## Background
We fit robots to building sites, each one set up for a single contractor's work. Most of a site is flat floor, but sooner or later there is a sill, a slab edge or a high step, and a plain wheeled cart stops there. We need a site robot with wheels on its legs: it rolls where it can and steps where it must, carrying instruments or small loads.

## Goals
- Carry 20 kg on a flat top, with at least 250 × 200 mm free. Our instrument plates need M6 threads on a 50 mm grid.
- Roll at 1.5 m/s on level floor, climb a ramp of 1 in 10 and turn on the spot.
- Step up or down a single edge 400 mm high, and stand safely if it halts halfway.
- Run for four hours at an average of 250 W. Our chargers are 48 V.
- See steps and obstacles ahead with its own sensors.
- Stop by a button on the machine and by radio. With drive power off it must neither sag nor roll away on the ramp.

## Constraints
- Doors are 800 mm clear. The van's bay is 1,100 mm long, under a shelf at 820 mm; the robot rolls in at its lowest stance.
- At most 110 kg without load, since it is sometimes lifted by a small hoist.
- Concrete dust and splashed water are normal.
- Our fitters must reach drives and plugs with hand tools on site.
- Ten robots a year, at a build cost of no more than €60,000 each.

---

## Standing on three feet

I set the robot's mass at 90 kg. Screws, harness and covers tend to add up, and my tally of the parts reaches 100, so I size the legs for 100 + 20 = 120 kg, or 1,177 N.

The robot has to be able to halt in mid-step. With four legs, lifting one leaves a triangle that the weight must first be moved into. Six legs give two tripods that take turns. I put four legs at the corners, on a 604 mm track and a 600 mm wheelbase, and two on the centreline, front and rear. Each tripod is two corner feet and the opposite centre foot.

As the body moves over its feet, I let a loaded foot get no further than 130 mm from its hip's plumb line. The centre foot then carries 1,177 × 430/600, about 840 N, and asks 840 × 0.13 = 109 N m of its hip. These two numbers size the leg.

## Half a metre of leg under a low shelf

A 400 mm edge needs 400 of travel, some 50 to carry the foot over, and 8 that a drawn-out leg loses by leaning: 458. I take 500.

A knee is the usual answer. From hip to axle the leg measures 519 drawn in and 1,019 drawn out, so two links of 510 would put the folded knee 440 mm out of line. At 840 N that is 370 N m, twice the peak of the hip drive I can fit. A straight slide carries the weight along its own line.

A single slide stage loses on height. Its rail must cover 458 of travel and 172 of carriages. Starting 182 above the floor it ends at 812, which leaves 8 mm under the shelf for end stop and cover. So I use two stages of 250. A ball screw moves the middle bar, and a pinion on that bar rolls between a rack on the spine and one on the shank, which doubles the motion. Each rail is 430 long, and the cover ends at 720.

The pinion also doubles the force: 840 N at the foot is 1,680 N at the nut. A 1.27 N m motor on a 5 mm lead gives 1.27 × 2π/0.005 = 1,596 N. I count on 1,300 after losses, so 650 N at the foot for long and 1,300 at peak. A leg bears its 840 N about half the time, which heats the motor like 840/√2 = 594 N at most, as the load falls to 1,177 × 170/600 = 333 N within the step. When the robot stands, the motor's 2 N m brake holds 1,257 N at the foot. The motor sits beside the screw on a 1 to 1 belt; in line, its 128 mm would go on the leg's height. The screw's thrust bearings are at its lower end, so the robot's weight pulls the screw instead of buckling it.

The hip is a frameless 1.25 N m motor with a 160 to 1 strain wave reducer. I count on 140 N m from the motor; the reducer allows 108 on average and 176 at peak, and the 109 comes only at the end of a step. A foot pushed sideways with 100 N, 1.08 m below the hip, tilts the output with 108 N m. On a 64 mm roller circle that is about 3.4 kN, under 5 with the foot's 840 N added, and the crossed roller bearing is rated 20.9.

Width decides where the hip goes. Beam, 110 mm hip and 138 mm leg side by side reach 152 + 110 + 138 = 400 from the centre, exactly the door. So the hip reaches into the leg's cover, and the robot is 680 wide.

## Four wheels that pull, two that give way

Only the corner wheels are driven. The centre feet have omni wheels, which slide sideways in a turn. That saves two motors, two brakes and two servo boards, which the price aim welcomes. The ramp takes 117 N, and rolling perhaps 35: 152 × 0.061/4 = 2.3 N m a wheel, against 3.5 rated. At 1,600°/s a 122 mm wheel runs 1.7 m/s.

Each driven wheel has a 2 N m parking brake, geared 87 to 19, so 9.2 N m. Two such wheels hold 300 N, enough when only a tripod stands on the ramp. A braked wheel can load the hip of an upright, drawn-out leg with 9.2/0.061 × 1.08 = 163 N m; the hip's brake holds 1.3 × 160 = 208. A corner foot at the 130 mm limit carries 422 N and adds 55, and 218 would slip it, so drawn-out legs must stay closer to plumb. Standing on the ramp asks only 117/2 × 1.08 + 55 = 118.

## What ten a year allows

Two milled 6061 side beams, 44 × 66 in section, carry everything. Each takes two corner hips on its outer face and one centre hip on its inner face, in the same bored seats, so one beam and one hip unit serve all six places. Milled cross beams and bulkheads close the frame. The body between is bent 5052 sheet, with the packs low on its sides.

Spines, middle bars and shanks are milled from 7075; spines and middle bars have deep flanges against sideways bending. Legs come in two hands, four of one and two of the other. Upper and lower covers would therefore need four injection moulds for 40 or 20 shots a year, so I print them in ASA. Tyres are moulded in rubber. Racks, pinions and brake gears are steel. Motors, reducers, bearings, rails, screws, brakes, packs and sensors are bought. One servo board design, used sixteen times, drives every motor.

## Leads, dust and the stop

A corner leg's harness hangs in a chain of ball links. A centre leg's power lead hangs in a free loop, with its bus lead in a conduit beside it. Inside a driven leg, the wheel's leads run over a sheave on the middle bar; the bar moves half as far as the foot, so their length stays constant.

The stop button and the radio open a contactor that feeds only the motor bridges and the braking resistor. Logic and brakes have their own supply, so no position is lost. Both also open a stop line to every board, which lets the brakes close. Were that left to the control program after a radio stop, the robot could sag or roll away when the program hangs. So the radio stop has a receiver of its own in the controller's case. Its relay has a second contact in the stop line, and drops out when the hand transmitter's signal ends, even if a computer hangs. Fans have filters, boards are to be varnished, and a felt ring shuts each brake gear's drum.

## Building and opening it

The core comes first: side plates, shelves, bulkheads, belly pan and keel. Each side beam gets its boards and three complete legs on a stand, is let down beside the core, pushed onto dowels and bolted. Cross beams, skids, packs, deck, control panel and sensors follow. On site, once a leg is drawn out and its sleeve has sunk clear, a side panel opens the way to its screw and rails, and the entry plate to its plugs.

## Against the brief

The model below still lacks the stepping limit for drawn-out legs, which must be in it before release.

- Load: met. 20 kg is in every leg figure; 257 × 300 mm is free beside the lamp, for 250 × 200 asked, with fifteen M6 threads on the 50 mm grid.
- Speed: met, 1.7 m/s for 1.5. Ramp: met on paper, 2.3 of 3.5 N m; that motor rating must be confirmed with the supplier.
- Turning on the spot: to be tested. I estimate 2.4 N m a wheel with the centre legs pressed down.
- 400 mm edge: met in travel, 458 of 500; the gait is to be tested.
- Halting halfway: missed as drawn, though a centred load balances on paper. At the 130 mm limit the weight lies 76 mm inside the tripod's edge, so loads must sit near the middle, and on drawn-out legs a push of 1,177 × 0.076/1.08 = 83 N at hip height tips it; without load, at 90 kg, 62 N is enough. There the loaded feet must stay closer to plumb, which shortens the steps; how close, and whether that is enough, must be worked out and tested.
- Four hours: met on paper, with two packs of 625 Wh, 1,250 for 1,000. Packs of 1,080 Wh in all would miss it once age, cold or an early cut-off takes 8 %. These are enough while age, cold and cut-off together take no more than a fifth, 1,250 × 0.8 = 1,000, which is to be tested. At 48 V they suit the chargers.
- Seeing ahead: to be tested, with a depth camera and a range sensor.
- Stopping: met on paper for the button and the radio by the brake figures above, as both open the stop line; the circuit, the brakes after a radio stop and the grip on a wet ramp are to be tested.
- Size: met, 680 wide for an 800 door, 937 long in a 1,100 bay, 742 high under the 820 shelf. Mass: met at 90 kg, and still at 100, for 110 allowed; as that rests on my tally, the first robot is to be weighed.
- Dust and splashes: to be tested.
- Hand tools: met for the legs' plugs, ball screws and rails. A slide motor comes free only with foot and lower cover off, a wheel motor only with its wheel off, a hip only with its leg taken off, and the power board's plugs lie under the control shelf; whether that is practical on site is to be tested. The leg comes off whole: drawn out, its middle bar's top sinks from 654 above the floor to 654 − 250 = 404, and with the upper cover off that bares the hip's six screws, the lowest at 562.
- Cost: not costed; parts and work must be priced against €60,000 a robot before release. Printed covers, undriven centre wheels, one hip unit and one servo board serve it.

Some weak spots stay open. 100 N sideways bends a drawn-out leg by an estimated 5 mm, which its stepping limit must allow for. The wheel's drive has about 2° of play each way, which the wheels' control must take up. And in a flight of 180 mm stairs the feet can span three risers, 540 mm, so there the body would have to pitch; the brief names only a single edge, and whether stairs matter is still to be asked of the buyer.

design.py (build123d, millimetres) builds the pieces and their assembly, and ends with product, the parts list, where each made piece names the folder of its shop programs. Its other words: bodies: what moves as one, the first standing still; joins: how the copies of a body hold; joints: a tree, each at 0 in the pose drawn; stops: copies that meet at the end of a range; loops: pins that close a linkage; couples: gears, screws, belts and cables; rolls: how it runs on the floor; cables: drawn only; order: each copy with the way it comes from, and how far; show: about six seconds of the product at work; along: threaded on before the wire is fixed; carries: the load of its use; yearly: how many are made in a year; spec: the ratings, loads, sizes and flows of such a product; drives: what moves each axis; tools: tool points with their payload; balances: it walks, flies, swims or balances; tolerances: datums, sizes and fits that matter, by piece. Part 1 of 4:

FILE: design.py
"""Six-legged wheeled site robot: six swinging, telescoping legs, four driven wheels and two omni wheels."""
import math
from collections import defaultdict
from functools import cache

from build123d import *


# Layout. The robot faces -y. A leg's pieces share one frame: x toward its wheel side, y toward the body's middle, z up from the floor.
LEG_Y, CORNER_X, CENTRE_X = 300, 267, 7
HIP_Z, HIP_SWING = 580, 30
STAGE_TRAVEL = 250  # each of two stages, 500 at the foot
WHEEL_R, WHEEL_W = 61, 34
PAYLOAD_KG = 20

# Metric screws: pitch, clearance hole, counterbore, socket head's diameter, key
PITCH = {3: 0.5, 4: 0.7, 5: 0.8, 6: 1}
CLEAR = {3: 3.4, 4: 4.5, 5: 5.5, 6: 6.6}
SINK = {3: 6, 4: 8, 5: 10, 6: 11}
HEAD = {3: 5.5, 4: 7, 5: 8.5, 6: 10}
KEY = {3: 2.5, 4: 3, 5: 4, 6: 5}
LEAD_IN = 0.5
TIGHT, SLIP, NIP = 0.01, 0.03, 0.15  # interference of bearing seats, play of H7/g6 pilots, how far a clamped ring stands proud (its width is 0/-0.1)
BEARINGS = {"6800": (10, 19, 5), "6801": (12, 21, 5), "6903": (17, 30, 7), "7001": (12, 28, 8)}
CLINCH = {4: (5.4, 7.9, 2), 6: (8.7, 11, 11)}  # clinch nuts: hole, body, height
DOWEL_D, DOWEL_L, DOWEL_SEAT, DOWEL_OUT, RACK_DOWEL_OUT = 5, 12, 4.98, 5, 4
DOWEL_HOLE, DOWEL_ZONE = 5.03, 0.02  # reamed holes that slip over a pair of dowels, and the position tolerance of the hip's pair

# Frame
BEAM_IN, BEAM_OUT, BEAM_LOW, BEAM_TOP, BEAM_END = 108, 152, 562, 628, 360
BEAM_MID = (BEAM_LOW + BEAM_TOP) / 2
BOSS_R, HORN_LOW, HORN_BACK = 62, 468, 312
HARNESS_Y, HARNESS_X, HARNESS_HOLE = 322, (119, 141), 14  # ways for the centre and the corner leg's harness
CONDUIT_Y, CONDUIT_D, CONDUIT_BUSH_Z = 287, 10, 520  # the centre leg's bus lead hangs in a conduit of its own
POWER_LEAD_D, CENTRE_LOOP_Z = 6, 348  # its power lead, two cores of 1.5 mm2, hangs low enough to bend on 3.5 diameters or more through the hip's swing
RACEWAY_Z, RACEWAY_X, RACEWAY_H = 588, 136, 20
HIP_BOARD_X, HIP_BOARD_Y = 143, (-86, 0, 86)
TIE_Y, TIE_Z, TIE_SINK = 140, (570, 620), 6.5
TIE_DOWEL_Z, TIE_DOWEL_OUT, CROSS_DOWEL_X, CROSS_SLOT_L = 609.5, 7, 140, 7
EYE_X, EYE_Y = 130, 340  # M6 holes for four lifting eyes, which are taken out for work
CROSS_FRONT, CROSS_FLAT, CROSS_SCREW_X, CROSS_GRIP, CROSS_STEP = 406, 124, 116, 16, 26
BOLLARD_D, BOLLARD_L, BOLLARD_Y, BOLLARD_Z = 46, 22, 354, 472
BOLLARD_SCREW_R, BOLLARD_AIM, BOLLARD_SPREAD = 16, 47, 21
PLATE_T, PLATE_Y, PLATE_FOOT = 2.5, 195, 140
PLATE_IN = BEAM_IN - PLATE_T
PLATE_EAR, GLAND_HOLE, GLANDS = 250, 20, {"end": (-216, 595), "pack": (-55, 477)}
BULKHEAD_T, BULKHEAD_SCREW_X, PAN_SCREW_Z = 20, 60, 568
BULKHEAD_OUT = TIE_Y + BULKHEAD_T / 2
DECK_T, DECK_GRID, DECK_SINK = 4, 50, 9
DECK_TOP = BEAM_TOP + DECK_T
PAN_T, PAN_KNEE, PAN_FLOOR_Y, PAN_LEAN = 1, 495, 45, 32.5  # leans further than a centre leg that is driven into its stop
PAN_LOW = round(PAN_KNEE - (BULKHEAD_OUT - PAN_FLOOR_Y) / math.tan(math.radians(PAN_LEAN)))
KEEL_T, KEEL_LOW, KEEL_FLANGE, KEEL_SCREWS = 1.5, 165, 22, [(13, 200), (13, 290)]
SHELF_T = 6
POWER_SHELF_Z, POWER_SHELF_Y, CONTROL_SHELF_Z, CONTROL_SHELF_Y, SHELF_SCREW_Y = 400, 86, 500, 140, 70
POD_T, POD_DEEP, POD_Z = 1, 45, (162, 558)
POD_OUT = BEAM_IN + POD_DEEP + POD_T
POD_SCREWS = [(y, z) for y in (-170, 170) for z in (200, 520)]
PACK_W, PACK_Z, PACK_T, PACK_GAP, PACK_SOCKET = 300, (168, 392), 38, 6, (128, -55, 404)
PACK_SCREWS, PACK_STUDS = ([(y, z) for y in (-158, 158)] for z in (235, 365))  # it hangs on the studs while its screws are out
FAN_Z, FAN_SIZE, FAN_T, FAN_HOLES, GUARD_T, FILTER_D, FILTER_T = 453, 60, 15, 50, 1.6, 62, 5
SKID_X, SKID_LOW, SKID_W, SKID_H, SKID_WALL, SKID_END, SKID_NOSE = 120, 75, 40, 80, 1.5, 215, 325
SKID_TOP = SKID_LOW + SKID_H
SKID_SCREW = (SKID_X, 180)
LAMP_AT, LAMP_D, LAMP_TOP, LAMP_HOLES, LAMP_LEAD, GROMMET_HOLE = (128, 12), 40, 742, 36, (118, 44), 8

# Control panel on the rear beam, clear of the load and of the legs
PANEL_T, PANEL_X, PANEL_ARM, PANEL_Z, PANEL_HOLE, PANEL_DEEP = 3, 126, 44, (480, 610), 22.3, 46
CONTROLS = {name: (s * PANEL_X, z) for name, s, z in (("stop", 1, 538), ("release", 1, 500), ("key", -1, 538), ("charge", -1, 500))}

# Front sensors
BRACKET_W, BRACKET_FRONT, BRACKET_LOW, BRACKET_TOP = 94, 456, 539, 627
BRACKET_SCREW_X, BRACKET_SCREW_Z, BRACKET_EAR, BRACKET_FLANGE = 72, 590, 6, 17
WINDOW_Z, WINDOW_W, WINDOW_H, RANGER_Y, RANGER_SCREW_X = 562, 68, 28, 432, 14
CAMERA_TILT, CAMERA_BACK, CAMERA_L, CAMERA_W, CAMERA_HOLES = 14, (-461, 693), 90, 25, 45
STEM_W, STEM_T, STEM_SCREW_Y = 20, 6, (416, 427)
MARKER_AT, MARKER_SIZE, CAMERA_LEAD = (54, -416), 14, (25, -410)

# Boards
BOARD_T = 1.6
SERVO_BOARD, SERVO_HOLES, BOARD_LIFT, LEG_BOARD_Y, LEG_BOARD_Z = (84, 50), (76, 42), 4, 24, (432, 492)
POWER_BOARD, POWER_HOLES, POWER_BOARD_AT, MAIN_FUSE = (110, 74), (102, 66), (-31, -45), (-31, 9.4)
ENCODER_BOARD_D, ENCODER_BOARD_Z, ENCODER_PLUG, SPACER_L = 58, -18, 24, 7
SERVO_PLUGS = {"in": (-36, 7.5), "out": (-37, -10), "motor": (4, 19.5), "bus": (-26.2, -20), "bus on": (-10.4, -20), "encoder": (4.4, -21), "line encoder": (17.4, -21), "brake": (36.5, -11)}
POWER_PLUGS = {"left pack": (-47, 13), "right pack": (-47, -13), "packs": (-11, 0), "bus": (4, 0), "stop": (-42, 32.5), "radio": (-33, 32.5), "coil": (-24, 32.5),
               "logic": (-24, -30), "converter": (-10, -30), "resistor": (4, -30), **{f"leg {k + 1}": (38, 25 - 10 * k) for k in range(6)}}
TERMINAL_H = 11
# Cased units on the shelves: length, width, height, place
CONTACTOR = (44, 40, 58, (60, -45))
CONVERTER = (120, 60, 32, (0, 48))
RESISTOR = (110, 30, 16, (0, 0))
COMPUTER = (120, 100, 55, (-15, -70))
CONTROLLER = (110, 76, 30, (-30, 82))
INERTIAL = (36, 36, 20, (0, 12))
EAR, EAR_T = 6, 3

# Hip, along its axis from the side beam's face
HIP_X = BEAM_OUT - CORNER_X
HIP_D, HIP_PILOT, HIP_FLANGE_D, HIP_FLANGE_T, HIP_PCD = 100, 90, 120, 7, 110
HIP_FLAT = BEAM_TOP - HIP_Z
STATOR_D, STATOR_Z, STATOR_L, ROTOR_BORE = 70, 17, 18, 40
BRAKE_Z, BRAKE_D, BRAKE_L, BRAKE_PCD, LEAD_WAY_R = 3, 56, 14, 48, 30
LEAD_SLOT = (14.5, 6)  # passes the motor's MR30 plug
REAR_WALL_T, REAR_BEARING_Z, FRONT_BEARING_Z, WASHER_H = 7, BRAKE_Z, 40, 1
SHIELD_Z, GEAR_Z, TIE_PCD, TIES = 44, 47, 92.5, 8
WAVE_Z, KEY_Z, KEY_W, KEY_L, KEY_FLOOR = 48, 55.5, 4, 12, 3
SPLINE_D, SPLINE_Z, SPLINE_T, SPLINE_PCD, SPLINE_SCREWS = 85, 63.2, 10, 75, 12
CUP_Z, CUP_BOSS, CUP_BOSS_T, CUP_BORE, CUP_PCD, CUP_SCREWS, HIP_RATIO = 85, 40, 5.3, 20, 30, 8, 160
CLAMP_T, SHIM_T = 2, 0.15
ROLLER_Z, ROLLER_BORE, ROLLER_D, ROLLER_T, ROLLER_PCD = 89, 50, 80, 13, 64.3
RETAINER_Z = ROLLER_Z + ROLLER_T
RETAINER_LOW = RETAINER_Z - 2
STOP_LUG, STOP_R, STOP_BLOCK, STOP_PAD = 12, (54, 66), 12, 3
SEAL_BORE, SEAL_D, SEAL_Z = 60, 70, 103.5
OUTPUT_Z, OUTPUT_PILOT, OUTPUT_PCD, HUB_WELL = 110, 2, 36, (20, 97)
SHAFT_END, SHAFT_BORE, SHAFT_FLAT, ROD_D, ROD_END, ROD_TOP = -10, 4, 3.3, 3, -14, 92
ROD_BUSH, HOLDER_D, MAGNET_D, MAGNET_T = (4.5, 5), 6, 4, 2
CODE_D, CODE_Z, CODE_TRACK_R = 30, -16.7, 11.24  # the code disc runs 0.4 over its iC-MU

# Leg covers
COVER_X, COVER_FRONT, COVER_BACK, COVER_WALL = 69, -60, 78, 2
COVER_PLAN = [(-COVER_X, COVER_FRONT), (58, COVER_FRONT), (COVER_X, -48), (COVER_X, 58), (57, COVER_BACK), (-COVER_X, COVER_BACK)]
MOUTH_Z, COVER_LOW, SEAM_Z, BAND_TOP, COVER_TOP, SHOULDER_Z = 215, 219, 518, 535, 720, 686
RIB_H, RIB_W, RIB_PANEL_TOP, HIP_GAP_R = 1.2, 4.4, 390, 51.5
COVER_SCREW_Z = (500, 548, 630)
BLOCK_SCREW_X, BLOCK_SCREW_Z = 50, (256, 268, 280)
ENTRY_X, ENTRY_Z, ENTRY_T = (-68, -2), (397, 516), 3
ENTRY_SCREWS = [(-61, 503), (-24, 503), (-33, 415), (-24, 415)]
HATCH_X, HATCH_Z = (-63, -8), (424, 494)  # behind the entry plate: the way to the leg's plugs
SIDE_PANEL, SIDE_PANEL_T, SIDE_PANEL_AT, SIDE_PANEL_HOLES, SIDE_RIB_END = (104, 293), 1.5, (5, 367.5), (88, 266), 37
BACK_RIB_X, BACK_RIB_TOP = 52, 648
SOCKET_AT, SOCKET_L, SOCKET_H, SOCKET_T, SOCKET_GRIP, SOCKET_SCREWS = (-44, 434), 46, 20, 14, 9, (-16, 16)
CHAIN_D, CHAIN_BALL, CHAIN_NECK, CHAIN_BORE, CHAIN_PITCH, CHAIN_STEM = 18, 15, 10, 8.4, 13, 3
CHAIN_SPLIT, CHAIN_SWING, CHAIN_LIP, CHAIN_SLIT, CHAIN_BEND = 4, 30, 2.3, 4, 32
BEND = 3.2  # a cable's bend radius in diameters
SLEEVE_T, SLEEVE_FRONT, SLEEVE_SIDE, SLEEVE_BACK, SLEEVE_KNEE, SLEEVE_WING, SLEEVE_ANGLE = 1.5, -52, 61, 45, -17, 52, 25
SLEEVE_MID, SLEEVE_L, SLEEVE_SCREWS, SLEEVE_BEND = 305, 336, (-75, 0, 75), 4

# Slide
SPINE_IN, SPINE_T, MIDDLE_T, SHANK_T, GUIDE_H = HIP_X + OUTPUT_Z, 8, 12, 10, 16
SPINE_OUT = SPINE_IN + SPINE_T
MIDDLE_IN = SPINE_OUT + GUIDE_H
MIDDLE_OUT = MIDDLE_IN + MIDDLE_T
SHANK_IN = MIDDLE_OUT + GUIDE_H
SHANK_OUT = SHANK_IN + SHANK_T
MIDDLE_X, SPINE_X = MIDDLE_IN + MIDDLE_T / 2, SPINE_IN + SPINE_T / 2
SPINE_BACK, MIDDLE_FRONT, MIDDLE_BACK = COVER_BACK - COVER_WALL, -38, 26
RAIL_L, RAIL_PITCH, RAIL_HOLES, MIDDLE_RAIL_Z, SHANK_RAIL_Z = 430, 40, 11, 437, 397
SPINE_CARRIAGES, MIDDLE_CARRIAGES, CARRIAGE_HOLES, CARRIAGE_GRIP = (246, 376), (206, 336), (20, 25), 4.6
MODULE, PINION_TEETH, PINION_Y, PINION_Z, FACE_W, BACKLASH = 1.25, 20, -24, 451, 10, 0.1
PINION_BORE, PIN_SEAT = 11.985, 7.98  # N6 seat of an HK0810 needle bearing; press fit of its h6 pin
PINION_R, TOOTH_PITCH = MODULE * PINION_TEETH / 2, MODULE * math.pi
RACK_TEETH, RACK_L, RACK_SCREWS, RACK_GRIP = 69, 271, (-112.5, -37.5, 37.5, 112.5), 6
RACK_LINE = MIDDLE_X - PINION_R - SPINE_OUT
RACK_OFFSET = 31 * TOOTH_PITCH
SCREW_AT, SCREW_LEAD, SCREW_Z, SCREW_TOP = (31.5, 48), 5, 266, 581
NUT_Z, NUT_L, NUT_FLANGE, NUT_D, NUT_PCD, NUT_HOLES, BUFFER_T = 566, 50, 10, 28, 38, (0, 45, 135, 180, 225, 315), 6
NUT_SCREW_Y, NUT_SCREW_Z, NUT_DOWEL_Z, TONGUE_TOP = 18, (567, 581), (554, 594), 600
BLOCK_Z, BLOCK_TOP, BLOCK_FRONT, BLOCK_OUT, BLOCK_SCREWS = 250, 286, 28, 55, [(y, z) for y in (34, 69) for z in (258, 279)]
BLOCK_DOWELS = [(45, 268), (58, 268)]
TOP_BLOCK_Z, TOP_BOSS, TOP_BLOCK_T, TOP_BLOCK_OUT, TOP_BLOCK_W, TOP_BLOCK_HOLES = NUT_Z + NUT_FLANGE + BUFFER_T, (28, 6), 12, 46, 38, 26
TOP_FOOT_T, TOP_FOOT_H, TOP_SCREW_Z, TOP_DOWEL_Z, TOP_DOWEL_PITCH = 13, 42, (12, 30), 24, 12  # heights over the block's lowest face
MOTOR_PLATE_T, MOTOR_SHIFT, POSTS, PLATE_SCREW = 6, 1, [(50, 33), (22, 70.5)], (SPINE_X, 46)
MOTOR_PLATE_Z = BLOCK_Z - MOTOR_PLATE_T
BELT_PITCH, BELT_W, BELT_TEETH, PULLEY_TEETH, PULLEY_Z, PULLEY_H, BELT_SLANT = 5, 15, 47, 20, 222, 19, 3.4  # HTD 5M
SHAFT_KEYS, SHAFT_KEY_L = {14: (5, 4), 10: (3, 3.2)}, 16  # DIN 6885: a shaft's key, and the radius of its floor
BELT_SPAN = (BELT_TEETH - PULLEY_TEETH) * BELT_PITCH / 2
BELT_WAY = (math.cos(math.radians(BELT_SLANT)), math.sin(math.radians(BELT_SLANT)), 0)
MOTOR_AT = (SCREW_AT[0] - BELT_SPAN * BELT_WAY[0], SCREW_AT[1] - BELT_SPAN * BELT_WAY[1])
MOTOR_SIZE, MOTOR_L, MOTOR_PCD = 60, 128, 70
SHEAVE_Z, SHEAVE_R, SHEAVE_W, SHEAVE_BORE = 506, 31, 11.6, 6.1
SPINE_FRONT, SHANK_FRONT, SPINE_CLIP_Z, SHANK_CLIP_Z, CLIP_REACH, LEAD_D = -36, -32, 204, 186, 8, 4
# Ribs and flanges that keep the drawn-out leg from swaying sideways: the width of each, and where it begins and ends
SPINE_RIB_H, SPINE_RIB_Y, SPINE_RIB_LOW, SPINE_PAD_Z, SPINE_BACK_RIB, CHANNEL_W, CHANNEL_X = 14, (-32, 24, 27.5), 260, (520, 605), ((72, SPINE_BACK), (290, 600)), 18, 8
SPINE_FLANGE_H, SPINE_FLANGES = 32, [((SPINE_FRONT, -30), (260, 536)), ((72, SPINE_BACK), (395, 600))]
MIDDLE_FLANGES = [((MIDDLE_FRONT, -34.5), (230, 508)), ((22.5, MIDDLE_BACK), (230, 540))]

# Feet
FOOT_W, FOOT_IN, FOOT_OUT, FOOT_ARM, SHANK_LOW, FOOT_TOP = 48, 5, 15, 137, 143, 180
FOOT_SCREWS = [(y, z) for y in (-13, 13) for z in (158, 172)]
OMNI_IN, OMNI_OUT, OMNI_ROLLERS = 13, 66, 8
OMNI_LARGE, OMNI_SMALL = (14, 12, 4), (8, 9, 0)  # each roller's radius, half length and hollow
STUB_PILOT, STUB_PCD, STUB_SEAT, STUB_BORE, WHEEL_BEARING = 22, 28, 12, 9, BEARINGS["6903"]
HUB_BORE = WHEEL_BEARING[1] - TIGHT
WHEEL_MID = 20  # from the stub axle's flange face
RIM_R, TYRE_GROOVES, SPOKES, HUB_PCD, HUB_SCREWS, HUB_FACE = 55.5, 18, 10, 41, 6, 33
DRIVE_HEX, DRIVE_SOCKET = 7, 7.15  # across flats; the motor's shaft floats in the cap as in an ISO 691 socket, so only the hub's bearings carry the wheel
DRUM_D, WEB_Z, LINER_T = 106, 27, 2
WHEEL_MOTOR_D, WHEEL_MOTOR_L, PARK_D, PARK_L, PARK_PCD, PARK_PILOT = 36, 78, 46, 42, 30, 16
PARK_MODULE, PARK_PINION, PARK_GEAR, PARK_GEAR_Z, PARK_GEAR_T = 0.8, 19, 87, 8.5, 6
PARK_GEAR_BORE, PARK_PINION_BORE, PARK_PINION_Z, PARK_PINION_T, PARK_HUB_D, PARK_HUB_L, PARK_FLAT = 35, 6, 8, 7, 13, 5.5, 2.5
GEAR_COVER_T, GEAR_COVER_H, GEAR_COVER_SCREWS, FELT_BORE, FELT_SQUEEZE = 3, 7.5, [(22, -19), (22, 19)], 101, 0.5
PARK_Z = WHEEL_R + PARK_MODULE * (PARK_PINION + PARK_GEAR) / 2

X, Y, Z = Vector(1, 0, 0), Vector(0, 1, 0), Vector(0, 0, 1)
CUT = Mode.SUBTRACT
UP = (Align.CENTER, Align.CENTER, Align.MIN)


# ---------------------------------------------------------------- features
def ring(pcd, count, z, start=0):
    """Points on a bolt circle about z."""
    return [Vector(pcd / 2, 0, z).rotate(Axis.Z, start + 360 * k / count) for k in range(count)]


def corners(size, centre=(0, 0)):
    return [(centre[0] + i * size[0] / 2, centre[1] + j * size[1] / 2) for i in (-1, 1) for j in (-1, 1)]


def block(xs, ys, zs, mode=Mode.ADD):
    with Locations((min(xs), min(ys), min(zs))):
        Box(abs(xs[1] - xs[0]), abs(ys[1] - ys[0]), abs(zs[1] - zs[0]), align=Align.MIN, mode=mode)


def rounds(points, way, d, length, mode=Mode.ADD):
    with Locations(*[Plane(Vector(p), z_dir=way).location for p in points]):
        Cylinder(d / 2, length, align=UP, mode=mode)


def drill(points, way, d, depth):
    rounds(points, way, d, depth, CUT)


def tap(points, way, m, depth):
    """Blind tapped holes: the thread at its major diameter, and the core hole two pitches deeper."""
    drill(points, way, m, depth)
    drill(points, way, m - PITCH[m], depth + 2 * PITCH[m])


def counterbore(points, way, m, through, grip):
    """Holes for socket head screws that leave the length grip under the head."""
    drill(points, way, CLEAR[m], through)
    drill(points, way, SINK[m], through - grip)


def seat(points, way, d, depth):
    """Bores with a lead-in."""
    drill(points, way, d, depth)
    with Locations(*[Plane(Vector(p), z_dir=way).location for p in points]):
        Cone(d / 2 + LEAD_IN, d / 2, LEAD_IN, align=UP, mode=CUT)


def outline(plane, points):
    """A face on the plane; a point's third number rounds that corner."""
    with BuildSketch() as sketch:
        Polygon(*[p[:2] for p in points], align=None)
        for p in points:
            if len(p) > 2:
                fillet(sketch.vertices().sort_by_distance((p[0], p[1], 0))[0], p[2])
    face = sketch.face()
    return plane * (face if face.normal_at().Z > 0 else -face)


def window(plane, a, b, radius):
    return outline(plane, [(a[0], b[0], radius), (a[1], b[0], radius), (a[1], b[1], radius), (a[0], b[1], radius)])


def side(x):
    """The plane of y and z at x; it looks along +x."""
    return Plane.YZ.offset(x)


def front(y):
    """The plane of x and z at y; it looks along -y."""
    return Plane.XZ.offset(-y)


def level(z):
    return Plane.XY.offset(z)


def section(*points):
    """Half section of a round piece from (diameter, z); a third number chamfers that corner."""
    spots, path = [Vector(p[0] / 2, p[1]) for p in points], []
    for k, p in enumerate(points):
        near = [spots[k - 1], spots[(k + 1) % len(spots)]]
        path += [spots[k] + (q - spots[k]).normalized() * p[2] for q in near] if len(p) > 2 else [spots[k]]
    return outline(Plane.XZ, [(p.X, p.Y) for p in path])


def sleeve_section(bore, d, z0, z1, edge=0.3):
    return section((bore, z0, edge), (d, z0, edge), (d, z1, edge), (bore, z1, edge))


def folded(plane, points, thickness, radius):
    """Section of bent sheet: points run along its outside and turn left; radius is the inner one."""
    spots = [Vector(*p) for p in points]
    lefts = [Z.cross((b - a).normalized()) for a, b in zip(spots, spots[1:])]
    inner = [p + (a + b) * (thickness / (1 + a.dot(b))) for p, a, b in zip(spots, lefts[:1] + lefts, lefts + lefts[-1:])]

    def bent(line, r):
        return [(p.X, p.Y, r) if 0 < k < len(line) - 1 else (p.X, p.Y) for k, p in enumerate(line)]
    return outline(plane, bent(spots, radius + thickness) + bent(inner, radius)[::-1])


def gear_outline(z, module, teeth, backlash):
    """Involute teeth of 20 degrees; a tooth points along x."""
    pitch_r, angle = module * teeth / 2, math.radians(20)
    base, tip, root = pitch_r * math.cos(angle), pitch_r + module, pitch_r - 1.25 * module

    def flank(r, turn, sign):
        roll = math.acos(min(base / r, 1))
        half = (math.pi * module / 2 - backlash) / (2 * pitch_r) + math.tan(angle) - angle - math.tan(roll) + roll
        return Vector(r, 0, z).rotate(Axis.Z, turn + sign * math.degrees(half))
    edges, foot = [], max(base, root)
    for k in range(teeth):
        turn = 360 * k / teeth
        up, down = ([flank(r, turn, sign) for r in (foot, (foot + tip) / 2, tip)] for sign in (-1, 1))
        edges += [Edge.make_three_point_arc(*up), Edge.make_line(up[2], down[2]), Edge.make_three_point_arc(*down[::-1])]
        gap = [down[0], flank(root, turn, 1), flank(root, turn + 360 / teeth, -1), flank(foot, turn + 360 / teeth, -1)]
        edges += [Edge.make_line(a, b) for a, b in zip(gap, gap[1:]) if (a - b).length > 1e-6]
    return Face(Wire(edges))


def bent_run(points, radius):
    """Straight runs joined by round bends: where each bend begins and ends, the heading there, and the corner's number."""
    spots = [Vector(p) for p in points]
    ways = [(b - a).normalized() for a, b in zip(spots, spots[1:])]
    run = [(spots[0], ways[0], 0)]
    for k, (u, v) in enumerate(zip(ways, ways[1:]), 1):
        reach = radius * math.tan(math.radians(u.get_angle(v)) / 2)
        run += [(spots[k] - u * reach, u, k), (spots[k] + v * reach, v, k)]
    return run + [(spots[-1], ways[-1], len(ways))]


def other_hand(part):
    with BuildPart() as twin:
        add(mirror(part, Plane.XZ, mode=Mode.PRIVATE))
    return twin.part


# ---------------------------------------------------------------- hip
def hip_flange_holes():
    """Five of six places; the flat at the sixth clocks the flange."""
    drill(ring(HIP_PCD, 6, 0)[1:], Z, CLEAR[5], HIP_FLANGE_T)
    block((HIP_FLAT, HIP_FLANGE_D), (-HIP_FLANGE_D, HIP_FLANGE_D), (0, HIP_FLANGE_T), CUT)


def tie_screws(z):
    return ring(TIE_PCD, TIES, z, 180 / TIES)


def make_hip_motor_housing():
    """The rotor's fixed bearing is shut in between a shoulder, which takes the wave generator's pull, and the brake's flange."""
    rear, waist, collar, wall = BEARINGS["6800"][1] - TIGHT, STATOR_D + 6, SHIELD_Z - 9, BRAKE_Z + REAR_WALL_T
    with BuildPart() as housing:
        revolve(section(
            (84, -3), (HIP_PILOT - SLIP, -3, LEAD_IN), (HIP_PILOT - SLIP, 0), (HIP_FLANGE_D, 0, LEAD_IN), (HIP_FLANGE_D, HIP_FLANGE_T),
            (waist, HIP_FLANGE_T), (waist, collar), (HIP_D, collar), (HIP_D, SHIELD_Z, LEAD_IN),
            (STATOR_D + 0.05, SHIELD_Z, LEAD_IN), (STATOR_D + 0.05, STATOR_Z), (STATOR_D - 2, STATOR_Z), (STATOR_D - 2, wall),
            (16, wall), (16, REAR_BEARING_Z + 5), (rear, REAR_BEARING_Z + 5), (rear, BRAKE_Z, LEAD_IN), (70, BRAKE_Z), (70, 0), (84, 0)), Axis.Z)
        hip_flange_holes()
        drill(tie_screws(collar), Z, 4, SHIELD_Z - collar)
        drill(ring(BRAKE_PCD, 3, BRAKE_Z, 60), Z, 3, REAR_WALL_T)
        with BuildSketch(level(BRAKE_Z)):  # way of the motor's leads
            with Locations((LEAD_WAY_R, 0)):
                SlotOverall(*LEAD_SLOT, rotation=90)
        extrude(amount=REAR_WALL_T, mode=CUT)
    return housing.part


def make_hip_shield():
    bore, floor, plug = BEARINGS["6801"][1] + 0.02, FRONT_BEARING_Z + 5 + WASHER_H, SHIELD_Z - 3  # this bearing floats, against a spring washer
    with BuildPart() as shield:
        revolve(section(
            (bore, FRONT_BEARING_Z, LEAD_IN), (30, FRONT_BEARING_Z), (30, plug), (STATOR_D + 0.05 - SLIP, plug, LEAD_IN), (STATOR_D + 0.05 - SLIP, SHIELD_Z), (HIP_D, SHIELD_Z, LEAD_IN), (HIP_D, GEAR_Z, LEAD_IN),
            (SPLINE_D - SLIP, GEAR_Z), (SPLINE_D - SLIP, GEAR_Z + 1.5, LEAD_IN), (78, GEAR_Z + 1.5), (78, GEAR_Z), (16, GEAR_Z), (16, floor), (bore, floor)), Axis.Z)
        drill(tie_screws(SHIELD_Z), Z, CLEAR[4], GEAR_Z - SHIELD_Z)
    return shield.part


def make_spring_washer():  # three waves, 1.85 high when free; drawn 0.2 into the ring that it presses
    waves, t, low = 3, 0.25, -0.2
    swing = (WASHER_H - low - t) / 2

    def rim(d):
        return Edge.make_spline([Vector(d / 2, 0, low + swing * (1 + math.cos(math.radians(waves * a)))).rotate(Axis.Z, a) for a in range(0, 360, 10)], periodic=True)
    with BuildPart() as washer:
        extrude(Face.make_surface_from_curves(rim(17), rim(20.6)), t, Z)
    return washer.part


def make_hip_gear_housing():
    end = RETAINER_LOW - NIP  # the retainer presses the split ring shut
    with BuildPart() as housing:
        revolve(section(
            (SPLINE_D, GEAR_Z, LEAD_IN), (HIP_D, GEAR_Z, LEAD_IN), (HIP_D, 67), (84, 67), (84, CUP_Z), (86, CUP_Z), (86, 96), (HIP_D, 96), (HIP_D, end, LEAD_IN),
            (ROLLER_D, end, LEAD_IN), (ROLLER_D, ROLLER_Z), (74, ROLLER_Z), (74, 78), (66, 78), (66, SPLINE_Z), (SPLINE_D, SPLINE_Z)), Axis.Z)
        drill(tie_screws(GEAR_Z), Z, CLEAR[4], RETAINER_Z - GEAR_Z)
        tap(ring(SPLINE_PCD, SPLINE_SCREWS, SPLINE_Z), Z, 4, 11.5)
    return housing.part


def make_hip_retainer():
    """It is centred by the bearing's ring. Its lug points up, between the spine's two stops."""
    top = OUTPUT_Z - 1
    with BuildPart() as retainer:
        for d, end in ((HIP_D, RETAINER_Z + 3), (ROLLER_D + 2, top)):
            with BuildSketch(level(RETAINER_LOW)) as plan:
                Circle(d / 2)
                Rectangle(STOP_R[1], STOP_LUG, align=(Align.MIN, Align.CENTER))
                fillet([v for v in plan.vertices() if abs(v.Y) > 1 and v.X < d / 2], 5.5)
            extrude(amount=end - RETAINER_LOW)
        seat([(0, 0, RETAINER_LOW)], Z, ROLLER_D + SLIP, RETAINER_Z - RETAINER_LOW)
        seat([(0, 0, top)], -Z, SEAL_D, top - SEAL_Z)
        drill([(0, 0, RETAINER_Z)], Z, SEAL_D - 3, SEAL_Z - RETAINER_Z)
        drill(tie_screws(RETAINER_LOW), Z, CLEAR[4], top - RETAINER_LOW)
    return retainer.part


def make_stop_pad():
    with BuildPart() as pad:
        Box(STOP_R[1] - STOP_R[0], OUTPUT_Z - RETAINER_LOW, STOP_PAD, align=UP)
    return pad.part


def make_hip_output_hub():
    end, face, nose, race = OUTPUT_Z + OUTPUT_PILOT - NIP, CUP_Z + SHIM_T, CUP_Z - 2.5, ROLLER_BORE + TIGHT
    with BuildPart() as hub:
        revolve(section((0, nose), (CUP_BORE - SLIP, nose, LEAD_IN), (CUP_BORE - SLIP, face), (58, face, LEAD_IN), (58, ROLLER_Z), (race, ROLLER_Z), (race, RETAINER_Z - 0.5),
                        (ROLLER_BORE - SLIP, RETAINER_Z), (ROLLER_BORE - SLIP, end, LEAD_IN), (HUB_WELL[0], end), HUB_WELL, (0, HUB_WELL[1])), Axis.Z)
        drill([(0, 0, nose)], Z, ROD_D + 0.1, ROD_TOP - nose)
        tap(ring(CUP_PCD, CUP_SCREWS, face), Z, 4, 8.5)
        tap(ring(OUTPUT_PCD, 6, end), -Z, 6, 11)
        drill(ring(OUTPUT_PCD, 2, end, 90), -Z, DOWEL_SEAT, DOWEL_L - DOWEL_OUT)
    return hub.part


def make_hip_seal_sleeve():
    with BuildPart() as sleeve:
        revolve(sleeve_section(ROLLER_BORE, SEAL_BORE, RETAINER_Z, OUTPUT_Z, LEAD_IN), Axis.Z)
    return sleeve.part


def make_hip_clamp_ring(thickness=CLAMP_T):
    """The washer ring on the flexspline's boss; the friction shim under the boss has the same outline."""
    with BuildPart() as clamp:
        rounds([(0, 0, 0)], Z, CUP_BOSS, thickness)
        drill([(0, 0, 0)], Z, CUP_BORE, thickness)
        drill(ring(CUP_PCD, CUP_SCREWS, 0), Z, CLEAR[4], thickness)
    return clamp.part


def key_outline():
    with BuildSketch(side(KEY_FLOOR)) as key:
        with Locations((0, KEY_Z)):
            SlotOverall(KEY_L, KEY_W, rotation=90)  # DIN 6885
    return key.sketch


def make_hip_rotor_shaft():
    core, collar, rear, ahead, nose = ROTOR_BORE - SLIP, STATOR_Z - 2, BEARINGS["6800"][0] + TIGHT, BEARINGS["6801"][0] + TIGHT, 11 - SLIP
    with BuildPart() as shaft:
        revolve(section(
            (SHAFT_BORE, SHAFT_END), (8 - SLIP, SHAFT_END, 0.3), (8 - SLIP, REAR_BEARING_Z), (rear, REAR_BEARING_Z, 0.3), (rear, REAR_BEARING_Z + 5), (12.5, REAR_BEARING_Z + 5), (12.5, collar - 2),
            (44, collar - 2), (44, collar), (core, collar), (core, collar + STATOR_L + 4, LEAD_IN), (14.5, collar + STATOR_L + 4), (14.5, FRONT_BEARING_Z), (ahead, FRONT_BEARING_Z), (ahead, WAVE_Z, 0.2),
            (nose, WAVE_Z), (nose, SPLINE_Z), (10.5, SPLINE_Z), (10.5, SPLINE_Z + 1.3), (nose, SPLINE_Z + 1.3), (nose, SPLINE_Z + 3, 0.3), (SHAFT_BORE, SPLINE_Z + 3)), Axis.Z)
        drill([(0, 0, SHAFT_END)], Z, *ROD_BUSH)  # seat of the encoder rod's bush
        drill(ring(27, 6, collar - 2), Z, 10, STATOR_L + 6)  # lightening
        block((SHAFT_FLAT, 5), (-4, 4), (SHAFT_END, BRAKE_Z), CUT)  # flat for the brake's disc
        extrude(key_outline(), 3, mode=CUT)
    return shaft.part


def make_hip_encoder_rod():
    with BuildPart() as rod:
        rounds([(0, 0, ROD_END)], Z, ROD_D, ROD_TOP - ROD_END)
    return rod.part


def make_magnet_holder():  # centres the output's magnet on the rod, 1 clear of the rotor shaft
    low, top = ROD_END - MAGNET_T, SHAFT_END - 1
    with BuildPart() as holder:
        revolve(section((MAGNET_D + 0.1, low), (HOLDER_D, low), (HOLDER_D, top), (ROD_D + 0.1, top), (ROD_D + 0.1, ROD_END), (MAGNET_D + 0.1, ROD_END)), Axis.Z)
    return holder.part


def make_code_disc():
    back, hub = CODE_Z + 2.5, SHAFT_END + 3.5
    with BuildPart() as disc:
        revolve(section((8, hub), (14, hub), (14, back), (CODE_D, back), (CODE_D, CODE_Z), (11.5, CODE_Z), (11.5, SHAFT_END), (8, SHAFT_END)), Axis.Z)
    return disc.part


def make_encoder_board():
    with BuildPart() as board:
        rounds([(0, 0, 0)], Z, ENCODER_BOARD_D, BOARD_T)
        drill(ring(BRAKE_PCD, 3, 0, 60), Z, 3.2, BOARD_T)
    return board.part


def make_hip_stator():
    with BuildPart() as stack:
        revolve(section((51, 0), (STATOR_D, 0), (STATOR_D, STATOR_L), (51, STATOR_L)), Axis.Z)
        with PolarLocations(25.5, 18):
            Box(2.4, 1.2, STATOR_L, align=UP, mode=CUT)  # slot mouths
    return stack.part


def make_hip_windings():
    with BuildPart() as coils:
        revolve(section((53.6, 0), (66, 0), (66, -5, 1.5), (53.6, -5, 1.5)), Axis.Z)
        revolve(section((53.6, STATOR_L), (66, STATOR_L), (66, STATOR_L + 5, 1.5), (53.6, STATOR_L + 5, 1.5)), Axis.Z)
    return coils.part


def make_hip_rotor():
    with BuildPart() as rotor:
        revolve(section((ROTOR_BORE, -2), (49.8, -2), (49.8, STATOR_L + 2), (ROTOR_BORE, STATOR_L + 2)), Axis.Z)
        with Locations((0, 0, -2)):
            with PolarLocations(24.9, 20):
                Box(5, 0.5, STATOR_L + 4, align=UP, mode=CUT)  # between the magnets
    return rotor.part


def make_circular_spline():  # the three parts of the reducer stand on the circular spline's seat, with the motor above
    with BuildPart() as spline:
        revolve(section((63.6, 0), (SPLINE_D, 0, 0.85), (SPLINE_D, SPLINE_T, 0.85), (63.6, SPLINE_T)), Axis.Z)
        drill(ring(SPLINE_PCD, SPLINE_SCREWS, 0), Z, CLEAR[4], SPLINE_T)
    return spline.part


def make_flexspline():
    low = SPLINE_Z - CUP_Z
    with BuildPart() as cup:
        revolve(section((CUP_BORE, low), (CUP_BOSS, low), (CUP_BOSS, low + 0.4), (57, low + 0.4), (62.3, low + 3), (62.3, -0.8), (63.1, 0), (63.1, SPLINE_T),
                        (60.8, SPLINE_T), (60.8, low + 3.4), (56.2, low + 1.1), (CUP_BOSS, low + 1.1), (CUP_BOSS, low + CUP_BOSS_T), (CUP_BORE, low + CUP_BOSS_T)), Axis.Z)
        drill(ring(CUP_PCD, CUP_SCREWS, low), Z, CLEAR[4], CUP_BOSS_T)
    return cup.part


def make_wave_generator():
    top, face = SPLINE_Z - WAVE_Z, SPLINE_T - 0.3
    with BuildPart() as plug:
        revolve(section((11, 0), (60.3, 0), (60.3, face), (55.6, face), (55.6, 5), (48.5, 5), (48.5, face), (25.1, face), (25.1, top), (11, top)), Axis.Z)
        with Locations((0, 0, 5)):
            with PolarLocations(26, 23):
                Sphere(2.2)  # balls of the thin bearing
        block((4, 7.3), (-KEY_W / 2, KEY_W / 2), (0, top), CUT)
    return plug.part


def make_roller_ring(outer):
    """One ring of the crossed roller bearing; the rollers are a ridge on the inner one."""
    mid, h = ROLLER_T / 2, 3.46
    land, tip, body = (ROLLER_PCD + 0.5, ROLLER_PCD + 0.5 + 2 * h, ROLLER_D) if outer else (ROLLER_PCD - 0.5, ROLLER_PCD + 2 * h, ROLLER_BORE)
    with BuildPart() as race:
        revolve(section((body, 0, 0.65), (land, 0), (land, mid - h), (tip, mid), (land, mid + h), (land, ROLLER_T), (body, ROLLER_T, 0.65)), Axis.Z)
    return race.part


def make_hip_key():
    with BuildPart() as key:
        extrude(key_outline(), KEY_W)
    return key.part


def make_hip_brake():
    with BuildPart() as brake:
        revolve(section((16, 0), (BRAKE_D, 0), (BRAKE_D, -BRAKE_L, LEAD_IN), (16, -BRAKE_L), (16, -5.1), (41, -5.1), (41, -1.9), (16, -1.9)), Axis.Z)
        drill(ring(BRAKE_PCD, 3, 0, 60), -Z, CLEAR[3], BRAKE_L)
    return brake.part


def make_hip_brake_disc():
    with BuildPart() as disc:
        revolve(section((8, -0.5), (14, -0.5), (14, -2), (40, -2), (40, -5), (14, -5), (14, -9), (8, -9)), Axis.Z)
        block((SHAFT_FLAT + 0.02, 4.5), (-3, 3), (-9, -0.5))
    return disc.part


def make_hip_seal():
    with BuildPart() as seal:
        revolve(section((66, 0), (SEAL_D, 0), (SEAL_D, 5), (62, 5), (SEAL_BORE, 3), (SEAL_BORE, 2), (63, 3.5), (66, 3.5)), Axis.Z)
    return seal.part


# ---------------------------------------------------------------- slide
def carriage_screws(x, heights):
    return [(x, y, z) for h in heights for z, y in corners(CARRIAGE_HOLES, (h, 0))]


def rail_screws(x, middle):
    return [(x, 0, middle + RAIL_PITCH * (k - (RAIL_HOLES - 1) / 2)) for k in range(RAIL_HOLES)]


def rack_screws(x, sign):
    return [(x, PINION_Y, PINION_Z + sign * RACK_OFFSET + s) for s in RACK_SCREWS]


def rack_dowel(x, sign):
    return x, PINION_Y, PINION_Z + sign * RACK_OFFSET


def hip_circle(x, pcd, y=0, start=0):
    return [(x, y + p.Y, HIP_Z + p.X) for p in ring(pcd, 6, 0, start)]


def hip_dowels(x):
    return [(x, s * OUTPUT_PCD / 2, HIP_Z) for s in (-1, 1)]


def top_block_holes(x, pitch, height):
    return [(x, SCREW_AT[1] + s * pitch / 2, TOP_BLOCK_Z + height) for s in (-1, 1)]


def on_stop(s, r, off):
    """A point of the spine's inner face, r along the retainer's lug and off beside it, when the leg stands at one end of its swing."""
    return Vector(SPINE_IN, 0, HIP_Z) + Vector(0, s * off, r).rotate(Axis.X, -s * HIP_SWING)


def nut_screws(z):
    return [Vector(*SCREW_AT, z) + Vector(NUT_PCD / 2, 0, 0).rotate(Axis.Z, a) for a in NUT_HOLES]


def motor_screws(z):
    return [Vector(*MOTOR_AT) + p for p in ring(MOTOR_PCD, 4, z, 45)]


@cache
def make_spine_a():
    head, pad_top, near = -55, SPINE_PAD_Z[1], STOP_LUG / 2 + STOP_PAD
    with BuildPart() as spine:
        extrude(outline(side(SPINE_IN), [(SPINE_FRONT, 193, 4), (19, 193, 4), (19, BLOCK_Z, 8.5), (SPINE_BACK, BLOCK_Z), (SPINE_BACK, 645, 4), (head + 9, 645, 4),
                                         (head, 636, 4), (head, pad_top + 8, 4), (SPINE_FRONT, pad_top - 11, 8.5)]), SPINE_T)
        block((SPINE_OUT, SPINE_OUT + SPINE_RIB_H), (SPINE_FRONT, SPINE_RIB_Y[2]), (SPINE_RIB_LOW, pad_top))  # two ribs that grow into a pad round the hip's screws
        extrude(window(side(SPINE_OUT), SPINE_RIB_Y[:2], (SPINE_RIB_LOW - 10, SPINE_PAD_Z[0]), 8.5), SPINE_RIB_H, mode=CUT)
        block((CHANNEL_X, SPINE_OUT + SPINE_RIB_H), (-CHANNEL_W / 2, CHANNEL_W / 2), SPINE_PAD_Z, CUT)  # way of the rail
        block((SPINE_OUT, SPINE_OUT + SPINE_RIB_H), *SPINE_BACK_RIB)
        for ys, zs in SPINE_FLANGES:
            block((SPINE_IN - SPINE_FLANGE_H, SPINE_IN), ys, zs)
        for s in (-1, 1):  # stops of the swing
            spots = [on_stop(s, r, off) for r, off in ((STOP_R[0], near), (STOP_R[1], near), (STOP_R[1], near + STOP_BLOCK), (STOP_R[0], near + STOP_BLOCK))]
            extrude(outline(side(SPINE_IN), [(p.Y, p.Z) for p in spots]), RETAINER_LOW - OUTPUT_Z)
        for ys, zs in (((30, 66), (296, 398)), ((-12, 14), (274, 348)), ((-8, 19), (400, 470)), ((33, 56), (410, 520))):
            extrude(window(side(SPINE_IN), ys, zs, 8.5), SPINE_T, mode=CUT)
        drill([(SPINE_IN, *p) for z in LEG_BOARD_Z for p in corners(SERVO_HOLES, (LEG_BOARD_Y, z))], X, 3, SPINE_T)
        deep = SPINE_T + SPINE_RIB_H
        seat([(SPINE_IN, 0, HIP_Z)], X, ROLLER_BORE, OUTPUT_PILOT)
        drill(hip_dowels(SPINE_IN) + [(SPINE_IN, *p) for p in BLOCK_DOWELS], X, DOWEL_HOLE, deep)
        drill([rack_dowel(SPINE_IN, -1), *top_block_holes(SPINE_IN, TOP_DOWEL_PITCH, TOP_DOWEL_Z)], X, DOWEL_SEAT, SPINE_T)
        counterbore(hip_circle(SPINE_IN + deep, OUTPUT_PCD), -X, 6, deep, SPINE_T - 1.5)
        counterbore(carriage_screws(SPINE_IN, SPINE_CARRIAGES), X, 3, SPINE_T, CARRIAGE_GRIP)
        counterbore(rack_screws(SPINE_IN, -1), X, 4, SPINE_T, RACK_GRIP)
        counterbore([(SPINE_IN, *p) for p in BLOCK_SCREWS], X, 5, SPINE_T, 3)
        drill([p for z in TOP_SCREW_Z for p in top_block_holes(SPINE_IN, TOP_BLOCK_HOLES, z)], X, 4, SPINE_T)
        tap([(SPINE_X, SPINE_BACK, z) for z in COVER_SCREW_Z], -Y, 4, 9.5)
        tap([(*PLATE_SCREW, BLOCK_Z)], Z, 4, 11.5)
        tap([(SPINE_X, SPINE_FRONT, SPINE_CLIP_Z)], Y, 3, 8)
    return spine.part


def make_spine_b():
    return other_hand(make_spine_a())


@cache
def make_middle_bar_a():
    lug_y = SLEEVE_FRONT + SLEEVE_T
    lugs = [p for s in SLEEVE_SCREWS[::-1] for z in [SLEEVE_MID + s] for p in ((MIDDLE_FRONT, z + 8, 5.5), (lug_y, z + 8), (lug_y, z - 8), (MIDDLE_FRONT, z - 8, 5.5))]
    with BuildPart() as bar:
        extrude(outline(side(MIDDLE_IN), [(MIDDLE_FRONT, 183, 4), (MIDDLE_BACK, 183, 4), (MIDDLE_BACK, 606, 4), (10, 622, 6), (10, 654, 4), (-10, 654, 4), (-10, 542, 6), (MIDDLE_FRONT, 514, 4), *lugs]), MIDDLE_T)
        for ys, zs in MIDDLE_FLANGES:  # the shank runs between them
            block((MIDDLE_OUT, SHANK_OUT), ys, zs)
        for ys, zs in (((-30, -8), (228, 314)), ((-30, -8), (358, 422)), ((7, 20), (228, 314)), ((7, 20), (358, 530))):
            extrude(window(side(MIDDLE_IN), ys, zs, 5.5), MIDDLE_T, mode=CUT)
        extrude(window(side(MIDDLE_IN), (PINION_Y - FACE_W / 2 - 0.3, PINION_Y + FACE_W / 2 + 0.3), (PINION_Z - 19, PINION_Z + 19), 3.5), MIDDLE_T, mode=CUT)
        drill([(MIDDLE_X, MIDDLE_FRONT, PINION_Z)], Y, PIN_SEAT, 30)  # seat of the pinion's pin
        drill(rail_screws(MIDDLE_IN, MIDDLE_RAIL_Z), X, 3, MIDDLE_T)
        counterbore(carriage_screws(MIDDLE_IN, MIDDLE_CARRIAGES), X, 3, MIDDLE_T, CARRIAGE_GRIP)
        drill([(MIDDLE_IN, NUT_SCREW_Y, z) for z in NUT_SCREW_Z], X, 5, MIDDLE_T)
        drill([(MIDDLE_IN, NUT_SCREW_Y, z) for z in NUT_DOWEL_Z], X, DOWEL_SEAT, MIDDLE_T)
        tap([(MIDDLE_X, lug_y, SLEEVE_MID + s) for s in SLEEVE_SCREWS], Y, 4, 10.5)
        tap([(MIDDLE_X, MIDDLE_FRONT, SHEAVE_Z)], Y, 5, 11)
    return bar.part


def make_middle_bar_b():
    return other_hand(make_middle_bar_a())


@cache
def make_shank_a():
    lug = [(SHANK_FRONT, SHANK_CLIP_Z + 10, 5.5), (MIDDLE_FRONT, SHANK_CLIP_Z + 10), (MIDDLE_FRONT, SHANK_CLIP_Z - 10), (SHANK_FRONT, SHANK_CLIP_Z - 10, 5.5)]
    with BuildPart() as shank:
        extrude(outline(side(SHANK_IN), [(SHANK_FRONT, SHANK_LOW), (20, SHANK_LOW), (20, 470, 6), (9, 500, 6), (9, 614, 4), (-16, 639, 6), (-16, 709, 4), (SHANK_FRONT, 709, 4), *lug]), SHANK_T)
        for ys in ((-27, -6), (5, 16)):
            extrude(window(side(SHANK_OUT), ys, (200, 300), 4.5), -7, mode=CUT)
        extrude(window(side(SHANK_IN), (-27, -9), (308, 430), 5.5), 6, mode=CUT)  # higher up, where it is bent more, the outer skin stays
        drill(rail_screws(SHANK_IN, SHANK_RAIL_Z), X, 3, SHANK_T)
        counterbore(rack_screws(SHANK_OUT, 1), -X, 4, SHANK_T, RACK_GRIP)
        drill([rack_dowel(SHANK_IN, 1)], X, DOWEL_SEAT, SHANK_T)
        drill([(SHANK_IN, *p) for p in FOOT_SCREWS], X, 5, SHANK_T)
        tap([(SHANK_IN + SHANK_T / 2, MIDDLE_FRONT, SHANK_CLIP_Z)], Y, 3, 8)
    return shank.part


def make_shank_b():
    return other_hand(make_shank_a())


def make_rack():
    slope, top, root = math.tan(math.radians(20)), RACK_LINE + MODULE, RACK_LINE - 1.25 * MODULE
    half = TOOTH_PITCH / 4 + BACKLASH / 2
    gaps = [(k * TOOTH_PITCH + s * (half + (z - RACK_LINE) * slope), z) for k in range(-(RACK_TEETH // 2), RACK_TEETH // 2 + 1) for s, z in ((-1, top), (-1, root), (1, root), (1, top))]
    with BuildPart() as rack:
        extrude(outline(front(FACE_W / 2), [(RACK_L / 2, top), (RACK_L / 2, 0), (-RACK_L / 2, 0), (-RACK_L / 2, top), *gaps]), FACE_W)
        tap([(s, 0, 0) for s in RACK_SCREWS], Z, 4, 5.1)
        drill([(0, 0, 0)], Z, DOWEL_D, RACK_DOWEL_OUT + 0.5)
    return rack.part


def make_pinion_pin():
    with BuildPart() as pin:
        add(make_ring(0, 8, 30))
        drill([(0, 0, 0)], Z, 4, 8)  # thread for the puller
    return pin.part


def make_pinion():
    with BuildPart() as pinion:
        extrude(gear_outline(-FACE_W / 2, MODULE, PINION_TEETH, BACKLASH), FACE_W, Z)
        seat([(0, 0, FACE_W / 2)], -Z, PINION_BORE, FACE_W)
    return pinion.part

@cache
def make_bearing_block_a():
    with BuildPart() as housing:
        extrude(outline(level(BLOCK_Z), [(SPINE_OUT, BLOCK_FRONT), (BLOCK_OUT, BLOCK_FRONT, 4), (BLOCK_OUT, SPINE_BACK), (SPINE_OUT, SPINE_BACK)]), BLOCK_TOP - BLOCK_Z)
        seat([(*SCREW_AT, BLOCK_Z)], Z, BEARINGS["7001"][1] - TIGHT, SCREW_Z - BLOCK_Z)  # seat of two 7001 bearings
        drill([(*SCREW_AT, BLOCK_Z)], Z, 22, BLOCK_TOP - BLOCK_Z)
        drill([(*SCREW_AT, SCREW_Z + 4)], Z, 32, BLOCK_TOP - SCREW_Z)  # room for the buffer and the nut
        tap([(SPINE_OUT, *p) for p in BLOCK_SCREWS], X, 5, 10.5)
        drill([(SPINE_OUT, *p) for p in BLOCK_DOWELS], X, DOWEL_SEAT, DOWEL_L - DOWEL_OUT)
        tap([(*p, BLOCK_Z) for p in POSTS], Z, 4, 9.5)
        tap([(BLOCK_SCREW_X, SPINE_BACK, z) for z in BLOCK_SCREW_Z], -Y, 3, 10)
    return housing.part


def make_bearing_block_b():
    return other_hand(make_bearing_block_a())


def make_top_block():
    """Its boss carries the buffer between the nut's screw heads; its tall foot takes the buffer's moment into the spine."""
    reach, half, low = SCREW_AT[0] - SPINE_OUT, TOP_BLOCK_W / 2, TOP_BOSS[1]
    with BuildPart() as support:
        rounds([(0, 0, 0)], Z, *TOP_BOSS)
        block((-reach, TOP_BLOCK_OUT - SCREW_AT[0]), (-half, half), (low, low + TOP_BLOCK_T))
        block((-reach, TOP_FOOT_T - reach), (-half, half), (low, TOP_FOOT_H))
        seat([(0, 0, low + TOP_BLOCK_T)], -Z, 14 - SLIP, low + TOP_BLOCK_T)
        drill([(-reach, s * TOP_BLOCK_HOLES / 2, z) for s in (-1, 1) for z in TOP_SCREW_Z], X, CLEAR[4], TOP_BLOCK_OUT - SPINE_OUT)
        drill([(-reach, s * TOP_DOWEL_PITCH / 2, TOP_DOWEL_Z) for s in (-1, 1)], X, DOWEL_HOLE, TOP_FOOT_T)
    return support.part


@cache
def make_nut_bracket_a():
    low, neck = NUT_Z - 18, MIDDLE_BACK + 4
    with BuildPart() as bracket:
        extrude(outline(level(low), [(7, neck, 2), (MIDDLE_OUT, neck, 3.5), (MIDDLE_OUT, 10), (SHANK_IN - 2, 10), (SHANK_IN - 2, neck, 3.5), (56, neck, 2), (56, 69, 10), (7, 69, 10)]), NUT_Z - low)
        block((MIDDLE_OUT, SHANK_IN - 2), (10, MIDDLE_BACK), (low, TONGUE_TOP))
        seat([(*SCREW_AT, NUT_Z)], -Z, NUT_D + 0.2, NUT_Z - low)
        drill(nut_screws(low), Z, 5, NUT_Z - low)
        counterbore([(SHANK_IN - 2, NUT_SCREW_Y, z) for z in NUT_SCREW_Z], -X, 5, SHANK_IN - 2 - MIDDLE_OUT, 9)
        drill([(MIDDLE_OUT, NUT_SCREW_Y, z) for z in NUT_DOWEL_Z], X, DOWEL_HOLE, SHANK_IN - 2 - MIDDLE_OUT)
    return bracket.part


def make_nut_bracket_b():
    return other_hand(make_nut_bracket_a())


@cache
def make_motor_plate_a():
    near, inner = MOTOR_AT[1] - MOTOR_SIZE / 2 - 1, MOTOR_AT[0] - MOTOR_SIZE / 2
    with BuildPart() as plate:
        extrude(outline(level(MOTOR_PLATE_Z), [(inner, near, 3), (SPINE_IN - 0.5, near, 3), (SPINE_IN - 0.5, BLOCK_FRONT, 3.5), (BLOCK_OUT, BLOCK_FRONT, 4), (BLOCK_OUT, SPINE_BACK - 0.5), (inner, SPINE_BACK - 0.5, 3)]), MOTOR_PLATE_T)
        with BuildSketch(level(MOTOR_PLATE_Z)):  # the motor slides in these slots to tighten the belt
            for places, d in (([MOTOR_AT], 50.4), (motor_screws(0), CLEAR[5])):
                with Locations(*places):
                    SlotCenterToCenter(2 * MOTOR_SHIFT, d, rotation=BELT_SLANT)
        extrude(amount=MOTOR_PLATE_T, mode=CUT)
        drill([(*SCREW_AT, MOTOR_PLATE_Z)], Z, 24, MOTOR_PLATE_T)
        drill([(*p, MOTOR_PLATE_Z) for p in (*POSTS, PLATE_SCREW)], Z, CLEAR[4], MOTOR_PLATE_T)
    return plate.part


def make_motor_plate_b():
    return other_hand(make_motor_plate_a())


def make_buffer():
    with BuildPart() as buffer:
        rounds([(0, 0, 0)], Z, 29, BUFFER_T)
        drill([(0, 0, 0)], Z, 17, BUFFER_T)
    return buffer.part


def make_sheave():
    rim, floor = 2 * SHEAVE_R + 4, 2 * SHEAVE_R - LEAD_D - 1
    with BuildPart() as sheave:
        revolve(section((SHEAVE_BORE, 0), (rim, 0, 0.3), (rim, 1.5), (floor, 1.5), (floor, SHEAVE_W - 1.5), (rim, SHEAVE_W - 1.5), (rim, SHEAVE_W, 0.3), (SHEAVE_BORE, SHEAVE_W)), Axis.Z)
    return sheave.part


def make_cable_clip():  # its foot lies on z = 0, the two leads run along y
    with BuildPart() as clip:
        block((-4, CLIP_REACH), (-4, 4), (0, 1.5))
        for wall, mode in ((1, Mode.ADD), (0, CUT)):
            with BuildSketch(front(4)):
                with Locations((CLIP_REACH, LEAD_D + 1)):
                    SlotCenterToCenter(LEAD_D, LEAD_D + 2 * wall, rotation=90)
            extrude(amount=8, mode=mode)
        drill([(0, 0, 0)], Z, CLEAR[3], 1.5)
    return clip.part


def make_rail():
    with BuildPart() as rail:
        half = [(7.5, 0), (7.5, 5.5), (6.3, 6.5), (6.3, 7.5), (7.5, 8.5), (7.5, 10)]
        extrude(outline(side(-RAIL_L / 2), half + [(-y, z) for y, z in half[::-1]]), RAIL_L)
        holes = [(z, 0, 10) for _, _, z in rail_screws(0, 0)]
        drill(holes, -Z, 3.5, 10)
        drill(holes, -Z, 6, 4.5)
    return rail.part


def make_carriage():
    with BuildPart() as carriage:
        half = [(7.55, 10.05), (7.55, 8.45), (6.35, 7.45), (6.35, 6.55), (7.55, 5.55), (7.55, 4), (16, 4), (16, GUIDE_H)]
        extrude(outline(side(-21), half + [(-y, z) for y, z in half[::-1]]), 42)
        for s in (-1, 1):  # the end caps lie below the steel block
            block((s * 13.4, s * 21), (-16, 16), (GUIDE_H - 0.5, GUIDE_H), CUT)
        drill([(*p, GUIDE_H) for p in corners(CARRIAGE_HOLES)], -Z, 3, 4)
    return carriage.part


def shaft_key(bore, low):
    """Outline of a pulley's key, on the floor of its keyway; the pulley's lower face is at low."""
    width, floor = SHAFT_KEYS[bore]
    with BuildSketch(side(floor), mode=Mode.PRIVATE) as key:
        with Locations((0, low + PULLEY_H / 2)):
            SlotOverall(SHAFT_KEY_L, width, rotation=90)
    return key.sketch


def make_shaft_key(bore):
    with BuildPart() as key:
        extrude(shaft_key(bore, 0), SHAFT_KEYS[bore][0])
    return key.part


def make_ball_screw():  # bought with its ends turned to these sizes; the ball track is left plain
    top = SCREW_TOP - SCREW_Z
    with BuildPart() as screw:
        revolve(section((0, PULLEY_Z - SCREW_Z), (10, PULLEY_Z - SCREW_Z, LEAD_IN), (10, -23), (12, -23), (12, 0), (16, 0), (16, top), (9.96, top), (9.96, top + 15, LEAD_IN), (0, top + 15)), Axis.Z)
        extrude(shaft_key(10, PULLEY_Z - SCREW_Z), 3, mode=CUT)
    return screw.part


def make_ball_nut():
    with BuildPart() as nut:
        revolve(section((16.1, NUT_FLANGE - NUT_L), (NUT_D, NUT_FLANGE - NUT_L, LEAD_IN), (NUT_D, 0), (48, 0), (48, NUT_FLANGE), (16.1, NUT_FLANGE)), Axis.Z)
        block((-24, 24), (-20, 20), (-NUT_L, NUT_FLANGE), Mode.INTERSECT)
        drill([p - Vector(*SCREW_AT) for p in nut_screws(0)], Z, CLEAR[5], NUT_FLANGE)
    return nut.part


def make_slide_motor():
    half = MOTOR_SIZE / 2
    with BuildPart() as case:
        extrude(window(level(0), (-half, half), (-half, half), 3), 10)
        extrude(outline(level(10), [(s * a, s * b) for s in (1, -1) for a, b in ((half, -20), (half, 20), (20, half), (-20, half))]), MOTOR_L - 34)
        rounds([(0, 0, MOTOR_L - 24)], Z, 54, 24)  # brake and encoder
        rounds([(0, 0, 0)], -Z, 50, 3)
        drill([(0, 0, -3)], Z, 14.1, 30)
        drill(ring(MOTOR_PCD, 4, 0, 45), Z, 5, 10)
    return case.part
